We build hydraulic power units for presses, clamps and small machine tools, and buy in the main pump.
We want our own: a variable axial piston pump with built-in pressure control.

1. Flow: at least 75 l/min at 3,000 rpm. The shaft turns clockwise, seen on its end.
2. Pressure: 250 bar for whole shifts, with peaks of 315 bar.
3. Control: full flow up to a set pressure, then only the oil needed to hold it. The setting must adjust from 50 to 250 bar with hand tools.
4. Drive end: SAE J744 B two-bolt flange (pilot 101.6 mm, holes 146 mm apart), with M12 bolts put in from the pump's side. Shaft 7/8 in, 13 teeth, 16/32 pitch, ending 41 mm from the flange face.
5. Hoses: SAE J518 code 61, 3/4 in for pressure and 1 1/4 in for suction, M10 screws. Case drain SAE J1926, 3/4-16 UNF, at up to 1 bar above atmosphere.
6. Some customers add a gear pump behind ours on the same drive: SAE A two-bolt, spigot 82.55 mm, M10 screws 106.4 mm apart, nine-tooth 5/8 in shaft reaching 32 mm from its flange, 40 N m. Supply the pump with this place closed.
7. Space: 250 mm behind the flange face, 150 mm above the shaft's centre, 125 mm to either side.
8. Dry mass: 20 kg at most, so that one person can lift it.
9. Oil: mineral, 16 to 36 mm²/s, up to 80 °C, arriving at no less than 0.8 bar absolute.
10. Service: the shaft seal and the pressure control must be replaceable without opening the pump's case.
11. Volume and price: 3,000 a year, middle of the market. Buyers compare prices, but a pump that wears early costs us the customer.
12. Making: we have CNC turning and milling, grinding, honing, lapping, spline cutting, a press shop, paint and test benches. Suppliers offer iron and aluminium castings, forgings, sheet cutting, mouldings, heat treatment, coatings, springs and standard parts.

---

**From flow to pistons**

75 l/min at 3,000 rpm is 25 cm³ a turn before any leakage. I aim at 28 cm³, and rate the pump for 280 bar with peaks of 350, so that the brief's 250 and 315 aren't the edge.

Nine pistons of 14.5 mm on a 60 mm circle, with the plate that drives them tilted 17.5°, stroke 60 × tan 17.5° = 18.9 mm. That gives 9 × 165 mm² × 18.9 mm = 28.1 cm³. Seven pistons would need 16.4 mm bores, load each slipper by nearly a third more, and raise the geometric flow ripple from about 1.5 to 2.5 %.

At 280 bar each piston pushes with 4.6 kN. Up to five are under pressure, so 23 kN acts parallel to the shaft, and the torque is 28.1 cm³ × 28 MPa / 2π = 125 N m.

**A shaft that goes right through**

The gear pump behind decides the layout. A bent-axis pump has its barrel at an angle to the drive shaft, so nothing comes out in line at the back. A swashplate pump lets one shaft pass through everything. Hose ports at the back would take the gear pump's place, so they go on the sides of the port block.

The swashplate can hang on trunnions or lie in a cradle. The five pistons push 24 kN square to the plate, centred 17 mm toward the pressure side. On trunnions 55 mm either side of the shaft, the bending moment at the middle is about 460 N m. On cradle shells at 35 mm it is about 210 N m, and the housing needs no side openings. I take the cradle.

The pressure-side shell carries three quarters of the load, 18 kN. At full tilt about 700 mm² of it bears, so it sees 26 MPa on average. The plate's flexing loads the inner edge more, perhaps 67 MPa. A PTFE-lined shell should stand this, and I help it with oil: passing slippers feed a 1 mm jet that leads to the pressure-side journal.

The pistons also push the barrel sideways with 23 kN × tan 17.5° = 7.3 kN, in the plane of their ball centres. The barrel's spline reaches forward through that plane, so the force doesn't tip the barrel. It bends the shaft instead: about 206 N m between the bearings, or 141 MPa at the 24.6 mm root of the barrel's spline. Tapered roller bearings, 30205 in front and 32004 behind, take side and end loads, and a shim sets them.

**Keeping the oil in**

A 450 N spring inside the barrel does two jobs. One end presses the barrel onto the valve plate. The other works through three pins, a ball guide and a retainer plate to hold the slippers on the swashplate. Oil on the barrel's sealing land carries an estimated 95 % of the piston load, so the film stays closed without heavy rubbing. Each slipper floats on its own oil pocket.

The valve plate is a separate 5 mm disc, so the wearing face can be nitrided, lapped and replaced. Its pressure side has five openings with webs between them.

**Tilting the plate**

At an assumed friction of 0.08, the shells resist with 24 kN × 0.08 × 40 mm = 77 N m. A return spring alone would need about 1.5 kN to overcome that. At a 50 bar setting an 18 mm control piston gives only 1.3 kN, so it couldn't move the plate against such a spring. I therefore use a light spring, 230 to 360 N, with a 12 mm bias piston that always sees outlet pressure. The 18 mm control piston has 2.25 times its area. At 280 bar about 170 N m is left in either direction to overcome the shells' friction.

A 6 mm spool works against an adjustable spring. Below the setting it drains the control piston; at the setting it feeds it. The spring gives about 116 N/mm, so one turn of the M8 screw changes the setting by about 50 bar. A 1.2 mm jet and a 0.6 mm bleed damp hunting. The bleed costs about 2 l/min while the pump regulates at 280 bar, and nothing at full flow.

**Iron, and how the pieces are made**

Aluminium would make a lighter housing. From 20 to 80 °C, though, its 52 mm bearing seat would grow 0.034 mm more than the steel cup, and the press is only 0.03 mm. Iron keeps the grip and stays inside the mass limit.

At 3,000 a year, sand casting suits the housing and compensator body in GJL-300, and the port block and swashplate in ductile iron. Castings need draft, and stock on the machined faces. The port block has cored oil ways with milled mouths; its control drillings are straight so that they can be drilled from outside.

The shaft is turned from 42CrMo4, with hobbed splines, then hardened and ground. The barrel is machined from GJS-600, with a spline broached right through. Pistons, spool and guides are nitriding steel, turned and ground; the servo cups and swashplate noses are case-hardened. The ball guide and coupling are turned and broached. Slippers are turned bronze, swaged over the piston balls. The retainer is cut from plate, then turned and reamed. Cradle shells are cut and curved from strip. The spring housing, seat and follower are turned from free-cutting bar, the springs coiled, and the cover and nameplate cut from sheet.

I buy bearings, shaft seal, O-rings, circlips, pins, shims, plugs, rivets, screws and the locknut. The case O-ring lies outside the four M10 screws, so each screw gets a small O-ring of its own.

**Building it from the back**

The housing stands on its flange. Pins, front bearing cup and shells go in, then the shaft with its front cone, then the swashplate with its noses pressed in. Barrel, spring, ball guide, retainer and pistons follow as one group on the spline. Next come shim, rear cone and coupling. The port block, carrying the rear cup, valve plate and both servo pistons, closes the case. At 65 N m its four screws clamp with about 130 kN, against 23 kN of thrust. The shaft seal goes in from the front, over spline tips of 21.8 mm; its lip runs on 22 mm. Rear cover, compensator, drain plug and nameplate finish the pump.

**Against the brief**

1. Flow: 84 l/min without losses. The 9 l/min in hand should cover leakage; to be tested. Clockwise: met, as the pistons then move in on the pressure port's side.
2. Pressure: the barrel's thinnest outer wall, 2.45 mm, sees about 108 MPa at 350 bar. The port block needs a proof test. The swashplate sees an estimated 240 MPa beside the shaft's hole at 280 bar, so 300 at 350. GJS-600 yields at 370 MPa; fatigue of the barrel and the swashplate has to be worked out. Endurance is to be tested, above all of the front bearing, which carries about 4.5 kN from the side load and whose life is still to be calculated, and of the pressure-side shell's inner edge.
3. Control: met by calculation at 250 bar; the 50 bar end still needs a change. The spring covers about 20 to 350 bar, where the screw meets a stop. With the outlet blocked at 50 bar, though, the control piston has only about 15 N m left over the bias piston and its spring, against about 14 N m of friction in the shells. That is too close on an assumed friction: the control piston must grow or the bias spring weaken. The circuit still needs its own relief valve.
4. Flange and shaft: met, with a 101.6 mm pilot, holes 146 mm apart, and 13 teeth of 16/32 pitch on a shaft ending at 41 mm. The body is flattened behind the ears for the M12 bolts.
5. Hoses and drain: met, with M10 patterns of 47.6 × 22.2 and 58.7 × 30.2 mm and a 3/4-16 drain. The seal is rated for 5 bar at 3,000 rpm.
6. Gear pump: it fits, with an 82.6 mm bore and M10 threads 106.4 mm apart. At 40 N m the 11.7 mm neck sees 127 MPa in shear. The drive spline's 18 mm relief sees 144 MPa at the combined 165 N m. 42CrMo4 yields in shear at about 430 MPa; fatigue at the notches isn't shown and needs its own sum. The gear pump's shaft stops 1 mm short of ours.
7. Space: met, at 220 mm behind the flange over the cover screws, 135.5 mm above the centre, and 111.5 mm sideways with the adjuster at its lowest setting.
8. Mass: met, 17 kg.
9. Oil: suction runs at 1.75 m/s in the 32 mm port. Filling at 0.8 bar absolute is to be tested, as is running at 16 mm²/s; the NBR and FKM seals suit 80 °C.
10. Service: met. The seal comes out from the front behind a circlip, and the compensator comes off with four screws. Reaching the rotating group does mean removing the port block, coupling and rear cone.
11. Volume and price: the processes suit 3,000 a year; not costed, and wear awaits the endurance tests.
12. Making: met. Every process is one that we or our suppliers have.

design.py (build123d, millimetres) builds the pieces and their assembly, and ends with product, the parts list, where each made piece names the folder of its shop programs. Its other words: bodies: what moves as one, the first standing still; joins: how the copies of a body hold; joints: a tree, each at 0 in the pose drawn; after: joints that move first; holds_by: the pair that keeps a setting, or hand, or load; stops: copies that meet at the end of a range; loops: pins that close a linkage; followers: pushed along until they touch; springs: their two ends; order: each copy with the way it comes from, and how far; show: about six seconds of the product at work; stands: false if it is held, hung or bolted down; mounted: what a wall, door or bench holds; comes_out: pulls right out; part_of: the larger machine; yearly: how many are made in a year; spec: the ratings, loads, sizes and flows of such a product; tolerances: datums, sizes and fits that matter, by piece. Part 1 of 2:

FILE: design.py
"""Variable swashplate axial piston pump, 28 cm3 a turn, 280 bar, with a pressure compensator."""
from functools import cache
from math import acos, cos, degrees, hypot, pi, radians, sin, sqrt, tan

from build123d import *

# Sizes are in the pump's frame: Z along the shaft, rearward from the flange face; X toward the pressure port; Y up.
CUT, KEEP = Mode.SUBTRACT, Mode.INTERSECT
BASE = (Align.CENTER, Align.CENTER, Align.MIN)
DRAFT = 1.5


def polar(radius, angle):
    return radius * cos(radians(angle)), radius * sin(radians(angle))


def corners(x, y):
    return [(x, y), (-x, y), (-x, -y), (x, -y)]


# Mounting flange: SAE J744 B, two bolts
PILOT_D, PILOT_MINUS, PILOT_H, RECESS_D, RECESS_Z = 101.6, 0.05, 9.5, 87, -6.5
BOLT_SPAN, BOLT_D = 146, 14.3
FLANGE_T, FLANGE_R, EAR_R, EAR_ARC, EAR_CORNER = 14, 63, 87.5, 10, 8
FLANGE_TURN = 45
BOLT_SEAT_X, BOLT_SEAT_Z, BOLT_SEAT_D, BOLT_SEAT_H = 100, 12.5, 80, 6  # the back of each ear is faced for its washer
BOLT_ROOM_X, BOLT_ROOM_Z, BOLT_ROOM_WALL = 62, 45, 5.5  # the body is flattened for the head of an M12 x 35 bolt

# Housing; its own X runs through the flange's ears and its Y through the drains
BODY_R, FLAT, SIDE, WALL = 74.5, 67, 65, 7.5
DOME = [(12, 49, 52), (32, 62, 69.5), (52, 69, 78.5), (72, 74, 84), (92, 79, 88)]  # oval sections: z, radii along X and Y
RIM_R, RIM_Z, JOINT_Z = 79, 126, 136
CHEEK, CHEEK_Z, CHEEK_W = 73, 72, 40
TABLE = [(20, 31), (-24, 31), (-38, 45), (-38, RIM_Z + 4), (20, RIM_Z + 4)]  # the flat that carries nameplate and drain: x, z
DRAIN_Z, DRAIN_SEAT, DRAIN_BOSS_D = 90.5, 73.5, 33
DRAIN_D, DRAIN_PITCH, DRAIN_SPOT_D = 19.05, 25.4 / 16, 30  # SAE J1926 port, 3/4-16 UNF
DRAIN_SEAL_D, DRAIN_SEAL_H, DRAIN_CONE = 20.6, 2.5, 15  # its O-ring seat
RIB_W, RIB_TOP = 26, 72
PLATE_L, PLATE_W, PLATE_T, PLATE_CORNER, PLATE_X, PLATE_Z = 53, 35, 0.5, 3, -5.5, 56
RIVETS, RIVET_D, RIVET_L = corners(22.5, 14.5), 2, 4
FLOOR_Z, SADDLE_Z, THROAT_D = 25, 34, 30
OIL_WAY_W, OIL_WAY_L = 10, 58  # two cored grooves lead oil to the seal, and a puller behind the front cup
SCREW_R, SCREW_BOSS_R, SCREW_THREAD = 64, 9.5, 22
DOWELS, DOWEL_D, DOWEL_L, DOWEL_PLAY = [(65, 8), (-65, 8)], 6, 12, 0.05
CASE_RING, CORD, GROOVE_W, GROOVE_H = 146, 2, 2.5, 1.55
SEAL_D, SEAL_Z, SEAL_W, CLIP_T, CLIP_GROOVE = 35, -2.4, 6, 1.5, 1.6  # widths
SEAL_LEAD, LEAD_IN = (0.3, 1.2), 0.5  # at the mouths of the seal's bore and of other close bores

# Tapered roller bearings, ISO 355: bore, outside, width, cone width, cup width
FRONT_BEARING, FRONT_Z = (25, 52, 16.25, 15, 13), 10
REAR_BEARING, REAR_Z, SHIM = (20, 42, 15, 15, 12), 145, (20, 28, 1.5)
FRONT_SEAT_D, REAR_SEAT_D = FRONT_BEARING[1] - 0.03, REAR_BEARING[1] - 0.03  # the middle of P7
FRONT_CAGE_D, REAR_CAGE_D, CAGE_H, FRONT_LEAD = 46, 37, 3, 3  # room behind each cup for the cage, and for a puller's claws

# Shaft; its splines are ANSI B92.1, 16/32 pitch, 30 degrees: teeth, root and tip diameter
MODULE, DRIVE_SPLINE = 25.4 / 16, (13, 18.2, 21.8)
BARREL_SPLINE, REAR_SPLINE = (17, 24.6, 28.2), (9, 11.9, 15.5)
SHAFT_TIP, SHOULDER_Z, LAND_D, COLLAR_D, WAIST_D = -41, -8, 22, 30, 24.5  # collar and waist
DRIVE_TEETH, BARREL_TEETH, REAR_TEETH = (SHAFT_TIP, -16), (47, 82), (159, 171)
SPLINES = {DRIVE_SPLINE: DRIVE_TEETH, BARREL_SPLINE: BARREL_TEETH, REAR_SPLINE: REAR_TEETH}
END_THREAD, END_PITCH, END_DEPTH = 6.35, 1.27, 16  # 1/4-20 UNC
SPLINE_PLAY, FIT, PRESS, PUSH_FIT = 0.15, 0.03, 0.012, 0.01  # the front cone is pressed on; the rear one comes off by hand

# Rotating group
PISTONS, BORE_D, PITCH_R, TILT, PIVOT_Z = 9, 14.5, 30, 17.5, 64
PISTON_L, BALL_R, PISTON_NECK, PISTON_NECK_R, HOLLOW_D, HOLLOW_L, OIL_D = 50, 5.5, 7.2, 2, 9, 37, 2
SOLE, SOLE_D, SOLE_T, SLIPPER_NECK, SKIRT, POCKET_D, POCKET_H, JET_D = 11, 20, 3.5, 13.5, 2, 9, 0.6, 1
RETAINER_D, RETAINER_T, RETAINER_HOLE, RETAINER_R = 84, 2.8, 16.5, 30.7
GUIDE_R, GUIDE_FRONT, GUIDE_BACK = 20, -13, 2
BARREL_D, HUB_D, HUB_Z, BARREL_Z, BORE_END, VALVE_Z = 80, 41, 67, 75, 124.5, 131
RUN_OUT_D, RUN_OUT_L = 15.1, 3  # each cylinder is reamed to size, and ends in a run-out
NECK_D, NECK_Z = 34, 58  # the neck brings the spline into the plane of the pistons' side load
CHAMBER_D, CHAMBER_Z, CLIP_Z = 38, 94, 126
LAND, BACK_LAND, LAND_H = (25.5, 34.5), (25, 35), 0.5  # oil on the barrel's land carries 95 % of the pistons' load, behind the valve plate 86 %
GUTTER_W = 2  # a drained gutter parts the land from the outer pads, which keep the barrel from tipping
PUSH_PIN_D, PUSH_PIN_L, PUSH_PIN_R, WASHER = 3, 30, 17.3, (26, 37, 1.5)
KIDNEY_W, KIDNEY_ARC = 6, 8
PLATE_BORE, VALVE_PIN_D, VALVE_PIN_L, VALVE_PIN_Y = REAR_BEARING[1] + 0.1, 3, 10, -37.3
VALVE_PIN_PROUD, KEY_W, KEY_H = 2.5, 3.2, 3  # the pin's notch is in the back only, so that the plate seats one way
# A cylinder leaves one port, and meets the other's notch, at its dead centre
NOTCH_START, PORT_START, PORT_STOP, OPENING, OPENING_STEP = -75, -63.5, 70.5, 10, 31
PORT_ARCS, VALVE_NOTCHES = ([(start + a, end + a) for a in (0, 180)] for start, end in ((PORT_START, PORT_STOP), (NOTCH_START, PORT_START)))
VALVE_SLOTS = [PORT_ARCS[1], *[(PORT_START + k * OPENING_STEP, PORT_START + k * OPENING_STEP + OPENING) for k in range(5)]]
NOTCH_W, NOTCH_H = 2, 0.8

# Swashplate, about its pivot, and the two pistons that tilt it
CRADLE_R, SHELL_T, SHELL_ARC, SHELL_X, SHELL_W, SHELL_PIN_D, SHELL_PIN_L = 40, 2, 42, 35, 17, 4, 10
LINING = 0.025  # the shells' PTFE, which isn't drawn
JOURNAL_D = 2 * (CRADLE_R - LINING) - FIT
TRACK_W, TRACK_L, TRACK_Y, TRACK_Z, PIN_PROUD = 4.5, 26, -2.5, -35.5, 1.5  # the shell pins run in these, and keep the swashplate from wandering sideways
# Each passing slipper feeds the track on the pressure side, whose oil then carries part of that journal's load
CRADLE_FEED_D, CRADLE_FEED = 3, (Vector(SHELL_X, 0, TRACK_Z), Vector(31.5, 0, -15))
SWASH_R, FLANK_Y, ARM_TIP, JOURNAL_X, SEAT_END_R = 50, 37, 61.5, (25, 43.5), 10
SWASH_BACK = -30  # the arms deepen to here, and bridge the shaft's hole from journal to journal
NOSE_Z, NOSE_R, NOSE_D, SHANK_D, SHANK_L, SHANK_PRESS = -3, 9, 16, 8, 7, 0.025  # the hardened noses go in after the face is lapped
SERVO_Y, HEX_AF, HEX_H, FEED_D, ROOT_R = 53, 21, 6, 5, 0.8  # a cup's lead-in clears the root radius, so that its end stops on the hexagon
STUB_D, STUB_PITCH, STUB_L, STUB_HOLE = 12, 1.5, 15, 18.5  # set with thread lock; the hexagon seals on the lapped face
CONTROL_D, CONTROL_OUT, BIAS_D, BIAS_OUT, BIAS_COLLAR, CROWN, CUP_LEAD = 18, 23, 12, 16, 22, 5, 1
SPILL_D, SPILL_Z = 2, 112.5  # the cup's lead-in uncovers the spill hole just before zero tilt
DAMPER_D, DAMPER_L, BLEED_D, BLEED_Z = 1.2, 3, 0.6, 6  # a jet in the control guide and a bleed from its piston to the case stop hunting

# Port block
DISC_Z, HUB_R, REAR_FLANGE_Z, BACK_Z, REAR_EAR_R, NOTCH = 146, 48, 192, 204, 84, 36
PORT_X, PORT_Z, PORT_END, PORT_THREAD = 80, 164, 26, 17
# SAE J518 code 61 ports: side, bore, bolt pattern, height and width of the pad
PORTS = {"pressure": (1, 19, (47.6, 22.2), 66, 44), "suction": (-1, 32, (58.7, 30.2), 80, 52)}
PASSAGE_W, MOUTH_Z, PASSAGE_Z = 8, 141, 176
PAD_W, PAD_Y, PAD_BACK, LUG_R = 59, 78, 180, 19
DRIVE_BORE, REAR_PILOT_D, REAR_PILOT_H, REAR_SPAN, COVER_RING = 32, 82.6, 8, 106.4, 87  # SAE J744 A
COVER_T, REAR_THREAD, COUPLING_D, COUPLING_Z = 6, 13, 25, (147, 195)
GRUB_D, GRUB_L, GRUB_Z = 5, 6, 156.3  # the coupling's set screw stands on the shaft's neck, ahead of the teeth
SCREW_SEAT, SCREW_SPOT_D, SMALL_CORD, SMALL_GROOVE_H = 144, 18, 1.5, 1.15

# Compensator, about the middle of its spool; X runs toward the adjuster
SPOOL_Y, SPOOL_Z = 97.5, 158
VALVE_BASE, VALVE_STOCK = PAD_Y - SPOOL_Y, 2.5
BLOCK_X, BLOCK_W, BLOCK_TOP, POST_SEAT, POST_R, POSTS = 22, 28, 6.5, 5.5, 6, corners(16, 16.5)
LOBE_W, LOBE_TOP, NOZZLE_D, NOZZLE_X, PLUG_BOSS_D, PLUG_X = 22, 38, 33, 57.5, 21, -29
# Unused bosses, alike on both sides: x, y, root and tip diameter, height
BLANK_X, BLANK_Y, BLANK_NOZZLE_D = 40, 23.5, 25
BLANKS = [(BLANK_X, BLANK_Y, 23, 20, 18), (BLANK_X, BLANK_Y, 17, 15, 23), (BLANK_X, -7, 23, 16, 21.5)]
SPOOL_D, SPOOL_NECK, SPOOL_NULL, SPOOL_STROKE, PORT_STEP, PILOT_HOLE, METER_D = 6, 4, 0.4, 2, 10.5, 4, 3
SPOOL_TIP, PLUG_L, SPRING_ROOM_D, SPRING_ROOM_X, VENT_Y = 23, 8, 21, 21, -7.5
KEY_PIN_Z, KEY_PIN_PROUD = 10, 4  # a pin lets the compensator seat one way only
TOE_Z, TOE_H = JOINT_Z + 1 - SPOOL_Z, 1.5  # the front posts are stepped back from the housing's cast rim
CAP_AF, CAP_D, CAP_L = 30, 33, 36
CAP_FLOOR, CAP_STOP, TAIL_D, RELIEF_D, RELIEF_L = 19, 21, 5, 8.3, 3  # the adjusting screw meets a web at 350 bar
CAP_THREAD, CAP_PITCH, CAP_THREAD_L, CAP_SEAL_D, CAP_SEAL_L = 27, 1.5, 12, 27.5, 3
SEAT_T, FOLLOWER_T, FOLLOWER_X, ADJUSTER_L, ADJUSTER_X = 3, 6, 64, 25, 105  # seat and follower

# Springs, with closed and ground ends: wire, outside diameter, active coils, free length
BARREL_SPRING, BIAS_SPRING, VALVE_SPRING = (4, 36, 2.5, 41), (3, 23, 12.5, 99), (4, 20, 5.5, 44.6)


def nose_face(side, tilt):
    """Z of the flat face that touches the upper (1) or lower (-1) nose of the swashplate."""
    return PIVOT_Z + side * SERVO_Y * sin(radians(tilt)) + NOSE_Z * cos(radians(tilt)) + NOSE_R


COLLAR_Z = JOINT_Z - HEX_H
CONTROL_L, BIAS_L = COLLAR_Z - nose_face(1, TILT), COLLAR_Z - nose_face(-1, 0)
WASHER_Z, WASHER_T = PIVOT_Z + GUIDE_BACK + PUSH_PIN_L, WASHER[2]
BARREL_SPRING_L = CLIP_Z - WASHER_Z - 2 * WASHER_T
BIAS_SPRING_L = COLLAR_Z - nose_face(-1, TILT) - CROWN
SPOOL_END, ADJUSTER_TIP = PLUG_X + PLUG_L, ADJUSTER_X - ADJUSTER_L
FOLLOWER_RANGE = [NOZZLE_X + CAP_STOP - ADJUSTER_TIP, NOZZLE_X + CAP_FLOOR - FOLLOWER_X - FOLLOWER_T]
COLLAR_FACE, SHIM_Z = FRONT_Z + FRONT_BEARING[2], REAR_Z - REAR_BEARING[2] - SHIM[2]
VALVE_SPRING_L = FOLLOWER_X - SPOOL_TIP - SEAT_T
SEAT_R, SHELL_PIN_Z = CRADLE_R + SHELL_T, PIVOT_Z - CRADLE_R + PIN_PROUD - SHELL_PIN_L
SCREWS = [polar(SCREW_R, FLANGE_TURN + 90 * k) for k in range(4)]
ANGLES = [90 + k * 360 / PISTONS for k in range(PISTONS)]
PIN_ANGLES = [30, 150, 270]

# Control drillings of the port block: mouth, end, diameter
BIAS_MOUTH = Vector(0, -SERVO_Y, 171) - Vector(*polar(LUG_R, 60))
DRILLINGS = {
    "outlet to compensator": (Vector(-PORT_STEP, PAD_Y, SPOOL_Z), Vector(13.5, 28.5, 172), PILOT_HOLE),
    "compensator to control piston": (Vector(0, PAD_Y, SPOOL_Z), Vector(0, SERVO_Y + 1, 153), PILOT_HOLE),
    "outlet to bias piston": (BIAS_MOUTH, BIAS_MOUTH + Vector(*polar(50, 60)), PILOT_HOLE)}
TANK_Y, START_D, START_L = 60, 5, 10  # the long drilling starts from a wider hole with a flat floor


# Outlines of turned pieces: (radius, z); a third number is the radius of the arc that ends there, clockwise if positive
def on_ball(radius, z):
    return sqrt(radius ** 2 - z ** 2), z


def shaft_outline():
    """Drive end, from the tip to the collar, and rear end."""
    front, rear = (FRONT_BEARING[0] + PRESS) / 2, (REAR_BEARING[0] - PUSH_FIT) / 2
    (relief, drive), (_, barrel), (neck, tail) = ((root / 2 - 0.1, tip / 2) for _, root, tip in SPLINES)
    (_, z0), (z1, z2), (z3, z4) = SPLINES.values()
    land, collar, waist = LAND_D / 2, COLLAR_D / 2, WAIST_D / 2
    return ([(drive - 1.5, SHAFT_TIP), (drive, SHAFT_TIP + 1.5), (drive, z0 - 2), (relief, z0), (relief, SHOULDER_Z - 1), (relief + 1, SHOULDER_Z, 1),
             (land - 0.8, SHOULDER_Z), (land, SHOULDER_Z + 2.5), (land, FRONT_Z - 3), (front, FRONT_Z + 0.5), (front, COLLAR_FACE), (collar, COLLAR_FACE)],
            [(collar, COLLAR_FACE + 3), (waist, COLLAR_FACE + 9), (waist, z1), (barrel, z1 + 3), (barrel, z2 - 3), (waist, z2), (waist, SHIM_Z),
             (rear, SHIM_Z), (rear, REAR_Z), (rear - 0.6, REAR_Z + 1), (neck + 1.5, REAR_Z + 1), (neck, REAR_Z + 2.5, 1.5), (neck, z3),
             (tail, z3 + 2), (tail, z4 - 0.5), (tail - 0.5, z4)])


def piston_outline():
    """One radius runs from the ball through the neck into a 45 degree shoulder."""
    ball, r = BALL_R - FIT / 2, (BORE_D - FIT) / 2
    centre = Vector(on_ball(ball + PISTON_NECK_R, PISTON_NECK / 2 + PISTON_NECK_R)[::-1])
    start, end = centre.normalized() * ball, centre + Vector(polar(PISTON_NECK_R, 135))
    return [on_ball(ball, -5.1), (ball, 0, -ball), (start.X, start.Y, -ball), (end.X, end.Y, PISTON_NECK_R), (r, end.Y + r - end.X),
            (r, PISTON_L - 0.4), (r - 0.4, PISTON_L)]


def slipper_outline(swaged=True):
    sole, neck = SOLE_D / 2, SLIPPER_NECK / 2
    return [(sole, -SOLE), (sole, SOLE_T - SOLE), (neck, SOLE_T - SOLE), (neck, 0), (6 if swaged else 6.2, SKIRT)]


def socket_outline(swaged=True):
    depth, chamber = on_ball(BALL_R, 2.5)
    return [(chamber, -BALL_R), (chamber, -depth), (BALL_R, 0, -BALL_R), (*on_ball(BALL_R, SKIRT), -BALL_R) if swaged else (BALL_R, SKIRT)]


def barrel_outline():
    neck, hub, r = NECK_D / 2, HUB_D / 2, BARREL_D / 2
    return [(neck, NECK_Z), (neck, HUB_Z), (hub - 1, HUB_Z), (hub, HUB_Z + 1), (hub, BARREL_Z), (r - 0.5, BARREL_Z), (r, BARREL_Z + 0.5),
            (r, VALVE_Z - 0.5), (r - 0.5, VALVE_Z)]


def shank_outline():
    r = (SHANK_D + SHANK_PRESS) / 2
    return [(r - 0.4, -SOLE - SHANK_L), (r, 1 - SOLE - SHANK_L), (r, -SOLE), (NOSE_D / 2, -SOLE)]


def cup_outline(outside, length, collar=0):
    r, top = outside / 2, (collar or outside) / 2
    step = [(top, CROWN), (r, CROWN)] if collar else []
    return [(top - 0.5, 0), (top, 0.5), *step, (r, length - 0.3), (r - 0.3, length)]


def guide_outlines(d, cup_l):
    """Rod and threaded stub of a guide; z = 0 is the port block's face."""
    r, tip, stub = (d - FIT) / 2, -HEX_H - cup_l + CROWN + 2, STUB_D / 2
    return ([(r - 0.5, tip), (r, tip + 1), (r, -HEX_H - ROOT_R), (r + ROOT_R, -HEX_H, ROOT_R)],
            [(stub - 1.1, 0), (stub - 1.1, 3), (stub, 3), (stub, STUB_L - 1.1), (stub - 1.1, STUB_L)])


def spool_outline():
    r, neck, edge = (SPOOL_D - FIT) / 2, SPOOL_NECK / 2, METER_D / 2 - SPOOL_NULL
    grooves = [(-PORT_STEP - 3, edge - METER_D), (edge, PORT_STEP + 2)]
    necks = [p for a, b in grooves for p in ((r, a), (neck, a), (neck, b), (r, b))]
    return [(r + 1, SPOOL_END), (r + 1, SPOOL_END + 2), (r, SPOOL_END + 2), *necks, (r, SPOOL_TIP - 0.8), (r - 0.5, SPOOL_TIP)]


def cap_outline():
    r, relief = CAP_THREAD / 2, CAP_SEAL_D / 2 - GROOVE_H
    return [(r - 1.1, -CAP_THREAD_L), (r, 1.1 - CAP_THREAD_L), (r, -CAP_SEAL_L), (relief, -CAP_SEAL_L), (relief, 0),
            (CAP_AF / 2, 0), (CAP_D / 2, 1), (CAP_D / 2, CAP_L - 1), (CAP_AF / 2, CAP_L)]


def seat_outline():
    r, pin = VALVE_SPRING[1] / 2, VALVE_SPRING[1] / 2 - VALVE_SPRING[0] - 0.3
    return [(r, -1), (r, SEAT_T), (pin, SEAT_T), (pin, SEAT_T + 4), (pin - 1, SEAT_T + 5)]


def follower_outline():
    """Its tail reaches through the spring housing's web to the adjusting screw."""
    r, pin, root = (SPRING_ROOM_D - 0.1) / 2, seat_outline()[2][0], SPRING_ROOM_D / 2 - GROOVE_H
    tail, end = TAIL_D / 2, ADJUSTER_TIP - FOLLOWER_X
    return [(pin - 1, -5), (pin, -4), (pin, 0), (r, 0), (r, 2), (root, 2), (root, 2 + GROOVE_W), (r, 2 + GROOVE_W), (r, FOLLOWER_T - 0.5), (r - 0.5, FOLLOWER_T),
            (tail, FOLLOWER_T), (tail, end - 0.3), (tail - 0.3, end)]


def trace(outline):
    for a, b in zip(outline, outline[1:]):
        RadiusArc(a[:2], b[:2], b[2]) if len(b) > 2 else Line(a[:2], b[:2])


def turned(outline, mode=Mode.ADD):
    """Revolves all that lies between the outline and the Z axis."""
    with BuildSketch(Plane.XZ, mode=Mode.PRIVATE) as section:
        with BuildLine():
            trace([(0, outline[0][1]), *outline, (0, outline[-1][1]), (0, outline[0][1])])
        make_face()
    revolve(section.sketch, Axis.Z, mode=mode)


def mirrored(quarter):
    with BuildSketch(mode=Mode.PRIVATE) as whole:
        with BuildLine():
            trace(quarter)
            mirror(about=Plane.YZ)
            mirror(about=Plane.XZ)
        make_face()
    return whole.sketch


def round_bar(d, z0, z1, mode=Mode.ADD):
    with Locations((0, 0, z0)):
        Cylinder(d / 2, z1 - z0, align=BASE, mode=mode)


def holes(mouths, along, d, depth, thread=0, thread_depth=0):
    """Holes along one way; a tapped length is drawn at the thread's size."""
    with Locations(*[Plane(mouth, z_dir=along) for mouth in mouths]):
        Cylinder(d / 2, depth, align=BASE, mode=CUT)
        if thread:
            Cylinder(thread / 2, thread_depth, align=BASE, mode=CUT)


def tapped(mouths, along, d, pitch, depth):
    holes(mouths, along, d - pitch, depth + 3.5 * pitch, d, depth)


def cones(mouths, along, d, narrowing, depth):
    """Tapered mouths that close to d; narrowing is on the radius."""
    with Locations(*[Plane(mouth, z_dir=along) for mouth in mouths]):
        Cone(d / 2 + narrowing, d / 2, depth, align=BASE, mode=CUT)


def lead_in(mouths, along, d, depth=2 * LEAD_IN):
    cones(mouths, along, d, depth * tan(radians(30)), depth)


def kidneys(arcs, width):
    """Curved slots on the pistons' circle, each from one angle to another."""
    with BuildSketch(mode=Mode.PRIVATE) as slots:
        for start, end in arcs:
            SlotArc(Edge.make_three_point_arc(*[polar(PITCH_R, a) for a in (start, (start + end) / 2, end)]), width)
    return slots.sketch


def spline_points(spline, inner=False, steps=2):
    """Points from root to tip of each involute flank, all round; a hub has play on flanks and diameters."""
    teeth, root, tip = spline
    pitch, play = MODULE * teeth, SPLINE_PLAY if inner else 0
    low, high = (pitch - MODULE, tip + 0.4) if inner else (root, tip)
    sizes = [low + (high - low) * k / steps for k in range(steps + 1)]

    def half(d):
        pressure = acos(min(pitch * cos(pi / 6) / d, 1))
        return degrees((pi / 2 + play / MODULE) / teeth + tan(pi / 6) - pi / 6 - tan(pressure) + pressure)
    return [[polar(d / 2, (k + 0.5) * 360 / teeth + side * half(d)) for d in sizes[::-side]] for k in range(teeth) for side in (-1, 1)]


def spline_section(spline, inner=False):
    flanks = spline_points(spline, inner)
    with BuildSketch(mode=Mode.PRIVATE) as section:
        with BuildLine():
            for flank, following in zip(flanks, flanks[1:] + flanks[:1]):
                ThreePointArc(*flank)
                RadiusArc(flank[-1], following[0], -Vector(flank[-1]).length)
        make_face()
    return section.sketch


def oval(ear=EAR_R):
    """Outline of a two-bolt flange, its ears along X."""
    lean = EAR_ARC + degrees(acos((FLANGE_R - EAR_CORNER) / (ear - EAR_CORNER)))
    corner = Vector(polar(ear - EAR_CORNER, EAR_ARC)) + Vector(polar(EAR_CORNER, lean))
    return mirrored([(ear, 0), (*polar(ear, EAR_ARC), -ear), (corner.X, corner.Y, -EAR_CORNER), polar(FLANGE_R, lean), (0, FLANGE_R, -FLANGE_R)])


def drafted(outline, z0, z1):
    """A flange of the housing whose faces lean in from the parting, Y = 0."""
    lean = RIM_R * tan(radians(1.1))
    with BuildPart(mode=Mode.PRIVATE) as flange:
        extrude(outline.moved(Pos(Z=z0)), z1 - z0, dir=(0, 0, 1))
        with BuildSketch(Plane.YZ):
            Polygon((0, z0), (RIM_R, z0 + lean), (RIM_R, z1 - lean), (0, z1), (-RIM_R, z1 - lean), (-RIM_R, z0 + lean), align=None)
        extrude(amount=2 * EAR_R, both=True, mode=KEEP)
    return flange.part


def bell(inset, z0, z1):
    """The housing's body between two planes: a drum with two pairs of flats, domed toward the flange."""
    with BuildPart(mode=Mode.PRIVATE) as dome:
        for z, a, b in DOME:
            with BuildSketch(Plane.XY.offset(z)):
                Ellipse(b - inset, a - inset, rotation=90)
        loft()
        round_bar(3 * BODY_R, z, z1 + 1)
    with BuildPart(mode=Mode.PRIVATE) as body:
        with BuildSketch(Plane.XY.offset(z0)) as drum:
            Circle(BODY_R - inset)
            Rectangle(4 * BODY_R, 2 * (FLAT - inset), mode=KEEP)
            Rectangle(2 * (SIDE - inset), 4 * BODY_R, rotation=FLANGE_TURN, mode=KEEP)
            fillet([v for v in drum.vertices() if abs(v.Y) > 1], 10)
        extrude(amount=z1 - z0)
        add(dome.part, mode=KEEP)
        if not inset:
            fillet([e for e in body.faces().filter_by(GeomType.BSPLINE).edges() if e.bounding_box().min.Z > z0 + 5], 8)
    return body.part


def bolt_room(inset=0):
    """Flattens the body behind both ears of the flange."""
    x = BOLT_ROOM_X - inset
    side = [(x, 0), (x, BOLT_ROOM_Z), (x + 20, BOLT_ROOM_Z + 35), (x + 20, 2 * JOINT_Z)]
    with BuildSketch(Plane.XZ, mode=Mode.PRIVATE) as window:
        Polygon(*side, *[(-x, z) for x, z in side[::-1]], align=None)
    extrude(window.sketch, RIM_R, both=True, taper=DRAFT, mode=KEEP)


@cache
def housing_outside():
    """The casting's skin, with stock on the flange and the joint face."""
    with BuildPart(mode=Mode.PRIVATE) as half:
        # Cheek over the cradle
        for height, inset in ((0, -1.5), (FLAT - 10, 0), (FLAT - 0.5, 7)):
            with BuildSketch(Plane((0, height, CHEEK_Z), x_dir=(1, 0, 0), z_dir=(0, 1, 0))):
                tip, width = BODY_R - 1.5 - height * tan(radians(DRAFT)), CHEEK_W / 2 - inset
                Polygon((0, -width - 12), (tip - 6, -width), (tip, 8 - width), (tip, width - 8), (tip - 6, width), (0, width + 12), align=None)
        loft(ruled=True)
        split(bisect_by=Plane(polar(CHEEK, FLANGE_TURN), z_dir=polar(-1, FLANGE_TURN)))
        split(bisect_by=Plane.YZ.offset(DRAIN_BOSS_D / 2 + 4))
        fillet(half.edges().filter_by(lambda e: e.bounding_box().max.Y > 1), 2)
        # Drain boss, and the rib that takes a screw of the port block
        with Locations(Plane((0, FLAT - 1, DRAIN_Z), z_dir=(0, 1, 0))):
            Cone(DRAIN_BOSS_D / 2 + 0.5, DRAIN_BOSS_D / 2, DRAIN_SEAT - FLAT + 2.6, align=BASE)
        with BuildSketch(Plane.XY.offset(DRAIN_Z)) as rib:
            with Locations((0, FLAT - 1)):
                Trapezoid(RIB_W + 3, RIB_TOP - FLAT + 1, 75, align=(Align.CENTER, Align.MIN))
            fillet(rib.vertices().group_by(Axis.Y)[-1], 3)
        extrude(amount=RIM_Z + 3 - DRAIN_Z)
    with BuildPart(mode=Mode.PRIVATE) as table:
        with BuildSketch(Plane.XZ.offset(-FLAT)) as top:
            Polygon(*TABLE[::-1], align=None)
            fillet(top.vertices().sort_by(Axis.Y)[:3], 6)
        extrude(amount=14, taper=-30)
        fillet(table.edges().group_by(Axis.Y)[-1], 4)
        split(bisect_by=Plane.XY.offset(RIM_Z + 2), keep=Keep.BOTTOM)
    with BuildPart(mode=Mode.PRIVATE) as outside:
        add(bell(0, FLANGE_T - 3, RIM_Z + 4))
        for side in (table.part, half.part):
            add([side, side.rotate(Axis.Z, 180)])
        bolt_room()
        add(drafted(oval(), -3.5, FLANGE_T))
        fillet(outside.edges().filter_by(GeomType.BSPLINE).filter_by(lambda e: e.bounding_box().max.Z < FLANGE_T + 1), 4)
        add(drafted(Face(Wire.make_circle(RIM_R)), RIM_Z - 1, JOINT_Z + 3.5))
        at_rim = outside.edges().filter_by(lambda e: RIM_Z - 2 < e.bounding_box().min.Z and e.bounding_box().max.Z < RIM_Z + 1)
        fillet(at_rim.filter_by(lambda e: hypot((e @ 0.5).X, (e @ 0.5).Y) < BODY_R + 0.5), 2.5)
    return outside.part


@cache
def housing_room():
    with BuildPart(mode=Mode.PRIVATE) as room:
        add(bell(WALL, FLOOR_Z, JOINT_Z + 10))
        bolt_room(BOLT_ROOM_WALL)
        # Saddles for the cradle, and the oil ways beside the front bearing
        with PolarLocations(JOURNAL_X[0], 2, FLANGE_TURN):
            Box(BODY_R, BODY_R, SADDLE_Z, align=(Align.MIN, Align.CENTER, Align.MIN), mode=CUT)
        with BuildSketch(Plane.XY.offset(FRONT_Z - CAGE_H)):
            SlotOverall(OIL_WAY_L, OIL_WAY_W, rotation=-FLANGE_TURN / 2)
        extrude(amount=FLOOR_Z)
        with PolarLocations(SCREW_R, 4):
            with Locations((0, 0, JOINT_Z - SCREW_THREAD - 5)):
                Cylinder(SCREW_BOSS_R, 50, align=BASE, mode=CUT)
                Sphere(SCREW_BOSS_R, mode=CUT)
    return room.part


def cradle_trough(stock=0):
    """Both cradle seats, in line across the housing's floor."""
    with BuildPart(mode=Mode.PRIVATE) as trough:
        with Locations(Plane((0, 0, PIVOT_Z), z_dir=polar(1, FLANGE_TURN))):
            Cylinder(SEAT_R - stock, 2 * (JOURNAL_X[1] + SEAT_END_R - stock))
        fillet(trough.edges().filter_by(GeomType.CIRCLE), SEAT_END_R - stock)
        split(bisect_by=Plane.XY.offset(SADDLE_Z), keep=Keep.BOTTOM)
    return trough.part


def in_housing(x, y):
    """A place in the pump's frame, as the housing's own frame has it."""
    return tuple(Vector(x, y).rotate(Axis.Z, FLANGE_TURN))[:2]


def make_housing():
    with BuildPart() as housing:
        add(housing_outside())
        split(bisect_by=Plane.XY)
        split(bisect_by=Plane.XY.offset(JOINT_Z), keep=Keep.BOTTOM)
        turned([(PILOT_D / 2 - 1, -PILOT_H), (PILOT_D / 2, 1 - PILOT_H), (PILOT_D / 2, 0)])
        add([housing_room(), cradle_trough()], mode=CUT)
        # Recess, seal bore with its ring groove, and bearing seat
        round_bar(RECESS_D, -PILOT_H, RECESS_Z, CUT)
        round_bar(SEAL_D, RECESS_Z, SEAL_Z + SEAL_W, CUT)
        round_bar(SEAL_D + 2, SEAL_Z - CLIP_GROOVE, SEAL_Z, CUT)
        cones([(0, 0, RECESS_Z)], (0, 0, 1), SEAL_D, *SEAL_LEAD)
        round_bar(THROAT_D, 0, FRONT_Z, CUT)
        round_bar(FRONT_CAGE_D, FRONT_Z - CAGE_H, FRONT_Z, CUT)
        round_bar(FRONT_SEAT_D, FRONT_Z, FLOOR_Z + 1, CUT)
        lead_in([(0, 0, FLOOR_Z)], (0, 0, -1), FRONT_SEAT_D, FRONT_LEAD)
        holes([(s * BOLT_SPAN / 2, 0, 0) for s in (1, -1)], (0, 0, 1), BOLT_D, FLANGE_T)
        holes([(s * BOLT_SEAT_X, 0, BOLT_SEAT_Z) for s in (1, -1)], (0, 0, 1), BOLT_SEAT_D, BOLT_SEAT_H)
        # Joint face
        with BuildSketch(Plane.XY.offset(JOINT_Z)):
            Circle(CASE_RING / 2 + GROOVE_W)
            Circle(CASE_RING / 2, mode=CUT)
        extrude(amount=-GROOVE_H, mode=CUT)
        tapped([(*in_housing(*p), JOINT_Z) for p in SCREWS], (0, 0, -1), 10, 1.5, SCREW_THREAD - 2)
        holes([(*in_housing(*p), JOINT_Z) for p in DOWELS], (0, 0, -1), DOWEL_D, DOWEL_L / 2)
        holes([(*in_housing(s * SHELL_X, 0), SHELL_PIN_Z) for s in (1, -1)], (0, 0, 1), SHELL_PIN_D, SHELL_PIN_L)
        # Drains and nameplate
        for s in (1, -1):
            holes([(0, s * DRAIN_SEAT, DRAIN_Z)], (0, s, 0), DRAIN_SPOT_D, 2)
            narrowing = DRAIN_SEAL_H * tan(radians(DRAIN_CONE))
            cones([(0, s * DRAIN_SEAT, DRAIN_Z)], (0, -s, 0), DRAIN_SEAL_D - 2 * narrowing, narrowing, DRAIN_SEAL_H)
            holes([(0, s * DRAIN_SEAT, DRAIN_Z)], (0, -s, 0), DRAIN_D, DRAIN_SEAT - FLAT + WALL + 1)
        holes([(PLATE_X + x, FLAT, PLATE_Z + z) for x, z in RIVETS], (0, -1, 0), RIVET_D, RIVET_L + 0.5)
    return housing.part


@cache
def port_block_casting(stock=0):
    with BuildPart(mode=Mode.PRIVATE) as casting:
        round_bar(2 * RIM_R, JOINT_Z - stock, DISC_Z)
        fillet(casting.edges().sort_by(Axis.Z)[-1], 2)
        with BuildSketch(Plane.XY.offset(DISC_Z)) as hub:
            Circle(HUB_R)
            SlotCenterToCenter(REAR_SPAN, 19)
            fillet([v for v in hub.vertices() if 1 < abs(v.X) < HUB_R and abs(v.Y) > 1], 5)
        extrude(amount=REAR_FLANGE_Z - DISC_Z)
        fillet(casting.faces().filter_by(Plane.XY).sort_by(Axis.Z)[1].inner_wires()[0].edges(), 3)
        # Compensator pad above, lug for the bias guide below
        with BuildSketch(Plane.XY.offset(JOINT_Z - stock)):
            Rectangle(PAD_W, PAD_Y + stock, align=(Align.CENTER, Align.MIN))
            SlotCenterPoint((0, -SERVO_Y / 2), (0, -SERVO_Y), 2 * LUG_R)
        extrude(amount=PAD_BACK - JOINT_Z + stock)
        for side, _, _, height, width in PORTS.values():
            with BuildSketch(Plane((0, 0, PORT_Z), x_dir=(0, 1, 0), z_dir=(side, 0, 0))) as pad:
                end, middle = corners(height / 2, width / 2 - 6), corners(height / 6, width / 2)
                Polygon(end[0], *middle[:2], *end[1:3], *middle[2:], end[3], align=None)
                fillet(pad.vertices(), 4)
            extrude(amount=PORT_X + stock)
        # Through-drive flange, notched for two of the screws
        with BuildSketch(Plane.XY.offset(REAR_FLANGE_Z)):
            add(oval(REAR_EAR_R), rotation=-FLANGE_TURN)
            with Locations(*[(s * (NOTCH + 20), s * (NOTCH + 20)) for s in (1, -1)]):
                RectangleRounded(40, 40, 6, mode=CUT)
        extrude(amount=BACK_Z - REAR_FLANGE_Z + stock, taper=DRAFT)
    return casting.part


def port_passages():
    return extrude(kidneys(PORT_ARCS, PASSAGE_W).moved(Pos(Z=MOUTH_Z)), PASSAGE_Z - MOUTH_Z, dir=(0, 0, 1), mode=Mode.PRIVATE)


def port_bolts(name):
    side, _, (high, wide), _, _ = PORTS[name]
    return [(side * PORT_X, y, PORT_Z + z) for y, z in corners(high / 2, wide / 2)]


def make_port_block():
    up, down = (0, 0, 1), (0, 0, -1)
    with BuildPart() as block:
        add(port_block_casting())
        split(bisect_by=Plane.XZ.offset(-PAD_Y))
        # Oil ways from the valve plate to both ports: milled mouths over cored passages
        extrude(kidneys(PORT_ARCS, KIDNEY_W).moved(Pos(Z=JOINT_Z)), MOUTH_Z + 1 - JOINT_Z, dir=up, mode=CUT)
        add(port_passages(), mode=CUT)
        for name, (side, bore, *_) in PORTS.items():
            holes([(side * PORT_X, 0, PORT_Z)], (-side, 0, 0), bore, PORT_X - PORT_END)
            tapped(port_bolts(name), (-side, 0, 0), 10, 1.5, PORT_THREAD)
        # Bearing seat and through drive
        round_bar(REAR_SEAT_D, JOINT_Z, REAR_Z, CUT)
        lead_in([(0, 0, JOINT_Z)], up, REAR_SEAT_D)
        round_bar(REAR_CAGE_D, REAR_Z, REAR_Z + CAGE_H, CUT)
        round_bar(DRIVE_BORE, JOINT_Z, BACK_Z, CUT)
        round_bar(REAR_PILOT_D, BACK_Z - REAR_PILOT_H, BACK_Z, CUT)
        with BuildSketch(Plane.XY.offset(BACK_Z)):
            Circle(COVER_RING / 2 + GROOVE_W)
            Circle(COVER_RING / 2, mode=CUT)
        extrude(amount=-GROOVE_H, mode=CUT)
        tapped([(s * REAR_SPAN / 2, 0, BACK_Z) for s in (1, -1)], down, 10, 1.5, REAR_THREAD)
        # Screws with their O-ring seats, dowels and the valve plate's pin
        holes([(*p, JOINT_Z) for p in SCREWS], up, 11, DISC_Z - JOINT_Z)
        holes([(*p, JOINT_Z) for p in SCREWS], up, 12 + 2 * SMALL_CORD, SMALL_GROOVE_H)
        holes([(*p, SCREW_SEAT) for p in SCREWS], up, SCREW_SPOT_D, BACK_Z - SCREW_SEAT)
        holes([(*p, JOINT_Z) for p in DOWELS], up, DOWEL_D + DOWEL_PLAY, DOWEL_L / 2 + 1)
        holes([(0, VALVE_PIN_Y, JOINT_Z)], up, VALVE_PIN_D, VALVE_PIN_L - VALVE_PIN_PROUD)
        # Control circuit
        holes([(0, s * SERVO_Y, JOINT_Z) for s in (1, -1)], up, STUB_D - STUB_PITCH, STUB_HOLE, STUB_D, STUB_L + 1)
        holes([(0, -SERVO_Y, JOINT_Z)], up, FEED_D, BIAS_MOUTH.Z + 2 - JOINT_Z)
        for mouth, end, d in DRILLINGS.values():
            way = (end - mouth).normalized()
            holes([mouth - way * 2], way, d, (end - mouth).length + 2)
        mouth, end, _ = DRILLINGS["outlet to compensator"]
        holes([mouth - (end - mouth).normalized() * 2], end - mouth, START_D, START_L + 2)
        tapped([BIAS_MOUTH], polar(1, 60), 8, 1, PLUG_L + 2)
        holes([(PORT_STEP, PAD_Y, SPOOL_Z)], (0, -1, 0), PILOT_HOLE, PAD_Y - TANK_Y + 2)
        holes([(PORT_STEP, TANK_Y, JOINT_Z)], up, PILOT_HOLE, SPOOL_Z - JOINT_Z + 2)
        tapped([(x, PAD_Y, SPOOL_Z + z) for x, z in POSTS], (0, -1, 0), 6, 1, 12)
        holes([(0, PAD_Y, SPOOL_Z + KEY_PIN_Z)], (0, -1, 0), VALVE_PIN_D, VALVE_PIN_L - KEY_PIN_PROUD)
    return block.part


def wedge(x0, x1, y0, y1):
    """Keeps what lies in a window whose sides lean in from the parting, Z = 0."""
    with BuildSketch(mode=Mode.PRIVATE) as window:
        Polygon((x0, y0), (x1, y0), (x1, y1), (x0, y1), align=None)
    extrude(window.sketch, 30, both=True, taper=DRAFT, mode=KEEP)


@cache
def compensator_casting():
    """With stock on its base and both ends."""
    base, end = VALVE_BASE - VALVE_STOCK, NOZZLE_X + VALVE_STOCK
    with BuildPart(mode=Mode.PRIVATE) as block:
        with BuildSketch(Plane.XZ):
            Rectangle(2 * BLOCK_X + 2, BLOCK_W)
            with Locations(*[(s * POSTS[0][0], 0) for s in (1, -1)]):
                SlotCenterToCenter(2 * POSTS[0][1], 2 * POST_R, rotation=90)
        extrude(amount=LOBE_TOP, both=True)
        wedge(-BLOCK_X, BLOCK_X, base, BLOCK_TOP)
    with BuildPart(mode=Mode.PRIVATE) as plug_boss:
        with Locations(Plane.YZ):
            round_bar(PLUG_BOSS_D, -end, 0)
        wedge(PLUG_X - VALVE_STOCK, 0, base, LOBE_TOP)
    with BuildPart(mode=Mode.PRIVATE) as casting:
        with BuildSketch(Plane.YZ):
            SlotCenterPoint(((LOBE_TOP - LOBE_W / 2) / 2, 0), (LOBE_TOP - LOBE_W / 2, 0), LOBE_W)
        extrude(amount=end + 1, both=True)
        with Locations(Plane.YZ):
            round_bar(NOZZLE_D, BLOCK_X - 1, end + 1)
            with Locations((BLANK_Y, 0)):
                round_bar(BLANK_NOZZLE_D, BLANK_X, end + 1)
        wedge(-BLOCK_X, end, base, 2 * LOBE_TOP)
        add([block.part, plug_boss.part])
        for x, y, root, tip, height in BLANKS:
            with Locations(*[Plane((x, y, 0), z_dir=(0, 0, side)) for side in (1, -1)]):
                Cone(root / 2, tip / 2, height, align=BASE)
            rims = casting.edges(Select.LAST).sort_by(Axis.Z)
            fillet([rims[0], rims[-1]], 1.5)
    return casting.part


def make_compensator_body():
    up, left, right = (0, 1, 0), (1, 0, 0), (-1, 0, 0)
    with BuildPart() as body:
        add(compensator_casting())
        for origin, inward in (((0, VALVE_BASE, 0), up), ((PLUG_X, 0, 0), left), ((NOZZLE_X, 0, 0), right)):
            split(bisect_by=Plane(origin, z_dir=inward))
        holes([(PLUG_X, 0, 0)], left, SPOOL_D, NOZZLE_X - PLUG_X)
        holes([(PLUG_X, 0, 0)], left, 9, PLUG_L + 2 + SPOOL_STROKE, 10, PLUG_L + 2)
        lead_in([(SPOOL_END + 2 + SPOOL_STROKE, 0, 0)], left, SPOOL_D, LEAD_IN)
        holes([(NOZZLE_X, 0, 0)], right, SPRING_ROOM_D, NOZZLE_X - SPRING_ROOM_X)
        holes([(NOZZLE_X, 0, 0)], right, CAP_THREAD - CAP_PITCH, CAP_THREAD_L + 5, CAP_THREAD, CAP_THREAD_L + 1.5)
        holes([(NOZZLE_X, 0, 0)], right, CAP_SEAL_D, CAP_SEAL_L)
        chamfer(body.edges(Select.LAST).sort_by(Axis.X)[-1], LEAD_IN)
        holes([(SPRING_ROOM_X, VENT_Y, 0)], right, PILOT_HOLE, SPRING_ROOM_X - PORT_STEP)
        for k, d in ((-1, PILOT_HOLE), (0, METER_D), (1, PILOT_HOLE)):
            holes([(k * PORT_STEP, VALVE_BASE, 0)], up, d, 0.5 - VALVE_BASE)
            holes([(k * PORT_STEP, VALVE_BASE, 0)], up, 6 + 2 * SMALL_CORD, SMALL_GROOVE_H)
        holes([(x, VALVE_BASE, z) for x, z in POSTS], up, 6.6, BLOCK_TOP - VALVE_BASE)
        holes([(x, POST_SEAT, z) for x, z in POSTS], up, 10.5, 2)
        holes([(0, VALVE_BASE, KEY_PIN_Z)], up, VALVE_PIN_D + 0.5, KEY_PIN_PROUD + 1)
        with Locations((0, VALVE_BASE, TOE_Z)):
            Box(2 * BLOCK_X, TOE_H, POST_R, align=(Align.CENTER, Align.MIN, Align.MAX), mode=CUT)
    return body.part


def swashplate_casting(stock=0):
    (inner, outer), top = JOURNAL_X, stock - SOLE
    with BuildPart(mode=Mode.PRIVATE) as arms:
        with BuildSketch(Plane.XY.offset(top)) as plan:
            root, end = corners(21, FLANK_Y), corners(NOSE_D / 2 - 1, ARM_TIP)
            Polygon(root[0], *end[:2], *root[1:3], *end[2:], root[3], align=None)
            fillet([v for v in plan.vertices() if abs(v.Y) > SERVO_Y], 6)
        extrude(amount=SWASH_BACK, taper=DRAFT)
        with BuildSketch(Plane.YZ):
            back = [(ARM_TIP + 1, 0), (ARM_TIP + 1, -15.5), (48, -22), (25, SWASH_BACK)]
            Polygon(*[(-y, z) for y, z in back], *back[::-1], align=None)
        extrude(amount=SWASH_R, both=True, mode=KEEP)
    with BuildPart(mode=Mode.PRIVATE) as casting:
        # Back, relieved over the bearing, with a journal on each side
        with Locations(Plane.YZ):
            round_bar(2 * CRADLE_R - 2, -inner, inner)
            for x in (inner, -inner - SWASH_R):
                round_bar(JOURNAL_D + 2 * stock, x, x + SWASH_R)
        with BuildSketch(Plane.XY.offset(SWASH_BACK)):
            Rectangle(2 * inner + 0.2, 2 * CRADLE_R)
        extrude(amount=-CRADLE_R, taper=-DRAFT, mode=CUT)
        with BuildSketch(Plane.YZ):
            Polygon((FLANK_Y + 1, -8), (-FLANK_Y - 1, -8), (-23, -44), (23, -44), align=None)
        extrude(amount=SWASH_R, both=True, mode=KEEP)
        with BuildSketch(Plane.XY.offset(top)):
            Circle(SWASH_R)
            Rectangle(2 * outer + 1.5, 2 * ARM_TIP, mode=KEEP)
        extrude(amount=-CRADLE_R, taper=DRAFT, mode=KEEP)
        add(arms.part)
        # The hole for the shaft widens the way that the plate tilts
        for z, across, along in ((-42, inner - 1, 32), (-8, 19, 18.3)):
            with BuildSketch(Plane.XY.offset(z)):
                Ellipse(across, along)
        loft(mode=CUT)
    return casting.part


def make_swashplate():
    with BuildPart() as swashplate:
        add(swashplate_casting())
        with BuildSketch(Plane.XY.offset(TRACK_Z)):
            with Locations((SHELL_X, TRACK_Y), (-SHELL_X, TRACK_Y)):
                RectangleRounded(TRACK_W, TRACK_L, 2)
        extrude(amount=-CRADLE_R, mode=CUT)
        mouth, end = CRADLE_FEED
        holes([mouth - (end - mouth).normalized()], end - mouth, CRADLE_FEED_D, (end - mouth).length + 1)
        cones([end], end - mouth, 0, CRADLE_FEED_D / 2, 0.9)
        holes([(end.X, 0, -SOLE)], (0, 0, -1), JET_D, 1 - SOLE - end.Z)
        holes([(0, s * SERVO_Y, -SOLE) for s in (1, -1)], (0, 0, -1), SHANK_D, CRADLE_R)
    return swashplate.part


def make_swashplate_nose():
    """Its crown is a cylinder that lies along the pivot."""
    with BuildPart() as nose:
        with Locations(Plane((0, 0, NOSE_Z), z_dir=(1, 0, 0))):
            Cylinder(NOSE_R, 2 * NOSE_D)
        round_bar(2 * NOSE_D, -SOLE - SHANK_L, NOSE_Z)
        turned([*shank_outline(), (NOSE_D / 2, NOSE_R)], KEEP)
    return nose.part


def make_cradle_shell():
    with BuildPart() as shell:
        with BuildSketch(Plane.YZ):
            Circle(SEAT_R)
            Circle(CRADLE_R, mode=CUT)
            Polygon((0, 0), polar(2 * SEAT_R, -90 - SHELL_ARC), polar(2 * SEAT_R, SHELL_ARC - 90), align=None, mode=KEEP)
        extrude(amount=SHELL_W / 2, both=True)
        holes([(0, 0, 0)], (0, 0, -1), SHELL_PIN_D + 0.2, SEAT_R + 1)
    return shell.part


def make_shaft():
    with BuildPart() as shaft:
        turned(sum(shaft_outline(), []))
        for spline, (z0, z1) in SPLINES.items():
            with BuildSketch(Plane.XY.offset(z0)):
                Circle(COLLAR_D / 2)
                add(spline_section(spline), mode=CUT)
            extrude(amount=z1 - z0, mode=CUT)
        tapped([(0, 0, SHAFT_TIP)], (0, 0, 1), END_THREAD, END_PITCH, END_DEPTH)
        turned([(4.3, SHAFT_TIP), (2, SHAFT_TIP + 4)], CUT)
    return shaft.part


def make_cylinder_barrel():
    with BuildPart() as barrel:
        turned(barrel_outline())
        round_bar(CHAMBER_D, CHAMBER_Z, VALVE_Z, CUT)
        round_bar(CHAMBER_D + 2, CLIP_Z + CLIP_T - CLIP_GROOVE, CLIP_Z + CLIP_T, CUT)
        with BuildSketch(Plane.XY.offset(VALVE_Z)):
            with PolarLocations(BARREL_D / 2, PISTONS, ANGLES[0]):
                Rectangle(BARREL_D - 2 * LAND[1] - GUTTER_W, GUTTER_W)
            Circle(LAND[1] + GUTTER_W)
            Circle(LAND[1], mode=CUT)
            Circle(LAND[0])
        extrude(amount=-LAND_H, mode=CUT)
        extrude(spline_section(BARREL_SPLINE, True), VALVE_Z, mode=CUT)
        mouths = [(*polar(PITCH_R, a), BARREL_Z) for a in ANGLES]
        holes(mouths, (0, 0, 1), BORE_D, BORE_END - BARREL_Z)
        lead_in(mouths, (0, 0, 1), BORE_D, LEAD_IN)
        holes([(x, y, BORE_END) for x, y, _ in mouths], (0, 0, -1), RUN_OUT_D, RUN_OUT_L)
        holes([(*polar(PUSH_PIN_R, a), NECK_Z) for a in PIN_ANGLES], (0, 0, 1), PUSH_PIN_D + 0.1, CHAMBER_Z - NECK_Z)
        ports = kidneys([(a - KIDNEY_ARC, a + KIDNEY_ARC) for a in ANGLES], KIDNEY_W)
        extrude(ports.moved(Pos(Z=BORE_END - 1)), VALVE_Z - BORE_END + 1, dir=(0, 0, 1), mode=CUT)
    return barrel.part


def make_piston():
    with BuildPart() as piston:
        turned(piston_outline())
        turned([(OIL_D / 2, PISTON_L - HOLLOW_L - 1.3), (HOLLOW_D / 2, PISTON_L - HOLLOW_L), (HOLLOW_D / 2, PISTON_L)], CUT)
        round_bar(OIL_D, -BALL_R, PISTON_L, CUT)
    return piston.part


def make_slipper(swaged=True):
    """The skirt is turned open, and closed over the piston's ball."""
    with BuildPart() as slipper:
        turned(slipper_outline(swaged))
        turned(socket_outline(swaged), CUT)
        round_bar(POCKET_D, -SOLE, POCKET_H - SOLE, CUT)
        round_bar(JET_D, -SOLE, 0, CUT)
    return slipper.part


def make_retainer_plate():
    with BuildPart() as retainer:
        round_bar(RETAINER_D, SOLE_T - SOLE, SOLE_T - SOLE + RETAINER_T)
        Sphere(GUIDE_R, mode=CUT)
        holes([(*polar(RETAINER_R, a), 0) for a in ANGLES], (0, 0, -1), RETAINER_HOLE, SOLE)
    return retainer.part


def make_ball_guide():
    with BuildPart() as guide:
        ball = GUIDE_R - FIT / 2
        turned([on_ball(ball, GUIDE_FRONT), (*on_ball(ball, GUIDE_BACK), -ball)])
        extrude(spline_section(BARREL_SPLINE, True), GUIDE_R, both=True, mode=CUT)
        round_bar(NECK_D + 0.5, NECK_Z - PIVOT_Z - 1, GUIDE_BACK, CUT)
    return guide.part

def make_valve_plate():
    with BuildPart() as plate:
        back = JOINT_Z - VALVE_Z
        turned([(BARREL_D / 2, 0), (BARREL_D / 2, back - LAND_H), (BACK_LAND[1], back - LAND_H), (BACK_LAND[1], back)])
        round_bar(2 * BACK_LAND[0], back - LAND_H, back, CUT)
        round_bar(PLATE_BORE, 0, back, CUT)
        with BuildSketch(Plane.XY.offset(back)):
            SlotCenterPoint((0, -BARREL_D / 2), (0, VALVE_PIN_Y), KEY_W)
        extrude(amount=-KEY_H, mode=CUT)
        extrude(kidneys(VALVE_SLOTS, KIDNEY_W), back, dir=(0, 0, 1), mode=CUT)
        extrude(kidneys(VALVE_NOTCHES, NOTCH_W), NOTCH_H, dir=(0, 0, 1), mode=CUT)
    return plate.part


def cup(bore, outside, length, collar=0, bleed=False):
    with BuildPart() as piston:
        turned(cup_outline(outside, length, collar))
        round_bar(bore, CROWN, length, CUT)
        cones([(0, 0, length)], (0, 0, -1), bore, CUP_LEAD, CUP_LEAD)
        if bleed:
            holes([(0, 0, BLEED_Z)], (1, 0, 0), BLEED_D, outside)
    return piston.part


def make_control_piston():
    return cup(CONTROL_D, CONTROL_OUT, CONTROL_L, bleed=True)


def make_bias_piston():
    return cup(BIAS_D, BIAS_OUT, BIAS_L, BIAS_COLLAR)


def guide(d, cup_l, jets=False):
    with BuildPart() as rod:
        with BuildSketch():
            RegularPolygon(HEX_AF / 2, 6, major_radius=False)
        extrude(amount=-HEX_H)
        for outline in guide_outlines(d, cup_l):
            turned(outline)
        round_bar(FEED_D, -HEX_H - cup_l, STUB_L - DAMPER_L * jets, CUT)
        if jets:
            round_bar(DAMPER_D, 0, STUB_L, CUT)
            holes([(0, 0, SPILL_Z - JOINT_Z)], (0, 1, 0), SPILL_D, d)
    return rod.part


def make_control_guide():
    return guide(CONTROL_D, CONTROL_L, jets=True)


def make_bias_guide():
    return guide(BIAS_D, BIAS_L)


def make_spool():
    with BuildPart() as spool:
        turned(spool_outline())
        # Outlet pressure reaches the end face through a damping hole
        round_bar(OIL_D, SPOOL_END, 2 - PORT_STEP, CUT)
        holes([(0, 0, -PORT_STEP)], (0, 1, 0), JET_D, SPOOL_D)
    return spool.part


def make_spring_housing():
    with BuildPart() as cap:
        turned(cap_outline())
        with BuildSketch():
            RegularPolygon(CAP_AF / 2, 6, major_radius=False)
        extrude(amount=CAP_L, both=True, mode=KEEP)
        round_bar(SPRING_ROOM_D, -CAP_THREAD_L, CAP_FLOOR, CUT)
        turned([(SPRING_ROOM_D / 2 + LEAD_IN, -CAP_THREAD_L), (SPRING_ROOM_D / 2, 3 * LEAD_IN - CAP_THREAD_L)], CUT)
        round_bar(TAIL_D + 0.3, 0, CAP_L, CUT)
        round_bar(8, CAP_STOP, CAP_L, CUT)
        round_bar(RELIEF_D, CAP_STOP, CAP_STOP + RELIEF_L, CUT)
    return cap.part


def make_spring_seat():
    with BuildPart() as seat:
        turned(seat_outline())
        round_bar(SPOOL_D + 0.2, -1, 0, CUT)
    return seat.part


def make_spring_follower():
    with BuildPart() as follower:
        turned(follower_outline())
    return follower.part


def make_coupling():
    with BuildPart() as coupling:
        r, length = COUPLING_D / 2, COUPLING_Z[1] - COUPLING_Z[0]
        turned([(r - 1, 0), (r, 1), (r, length - 1), (r - 1, length)])
        extrude(spline_section(REAR_SPLINE, True), length, mode=CUT)
        holes([(0, 0, GRUB_Z - COUPLING_Z[0])], (1, 0, 0), GRUB_D, r)
    return coupling.part


def cover_outline(offset=0):
    """One quarter of the cover's rim: ear, flank and waist."""
    waist, ear = COVER_RING / 2 + 5.5 + offset, 11 + offset
    lean = degrees(acos((waist - ear) / (REAR_SPAN / 2)))
    x, y = polar(ear, lean)
    return [(REAR_SPAN / 2 + ear, 0), (REAR_SPAN / 2 + x, y, -ear), polar(waist, lean), (0, waist, -waist)]


def make_cover():
    with BuildPart() as cover:
        with BuildSketch():
            add(mirrored(cover_outline()))
            with GridLocations(REAR_SPAN, 0, 2, 1):
                Circle(5.5, mode=CUT)
        extrude(amount=COVER_T)
    return cover.part


def make_nameplate():
    with BuildPart() as plate:
        with BuildSketch():
            RectangleRounded(PLATE_L, PLATE_W, PLATE_CORNER)
            with Locations(*RIVETS):
                Circle(RIVET_D / 2 + 0.15, mode=CUT)
        extrude(amount=PLATE_T)
    return plate.part
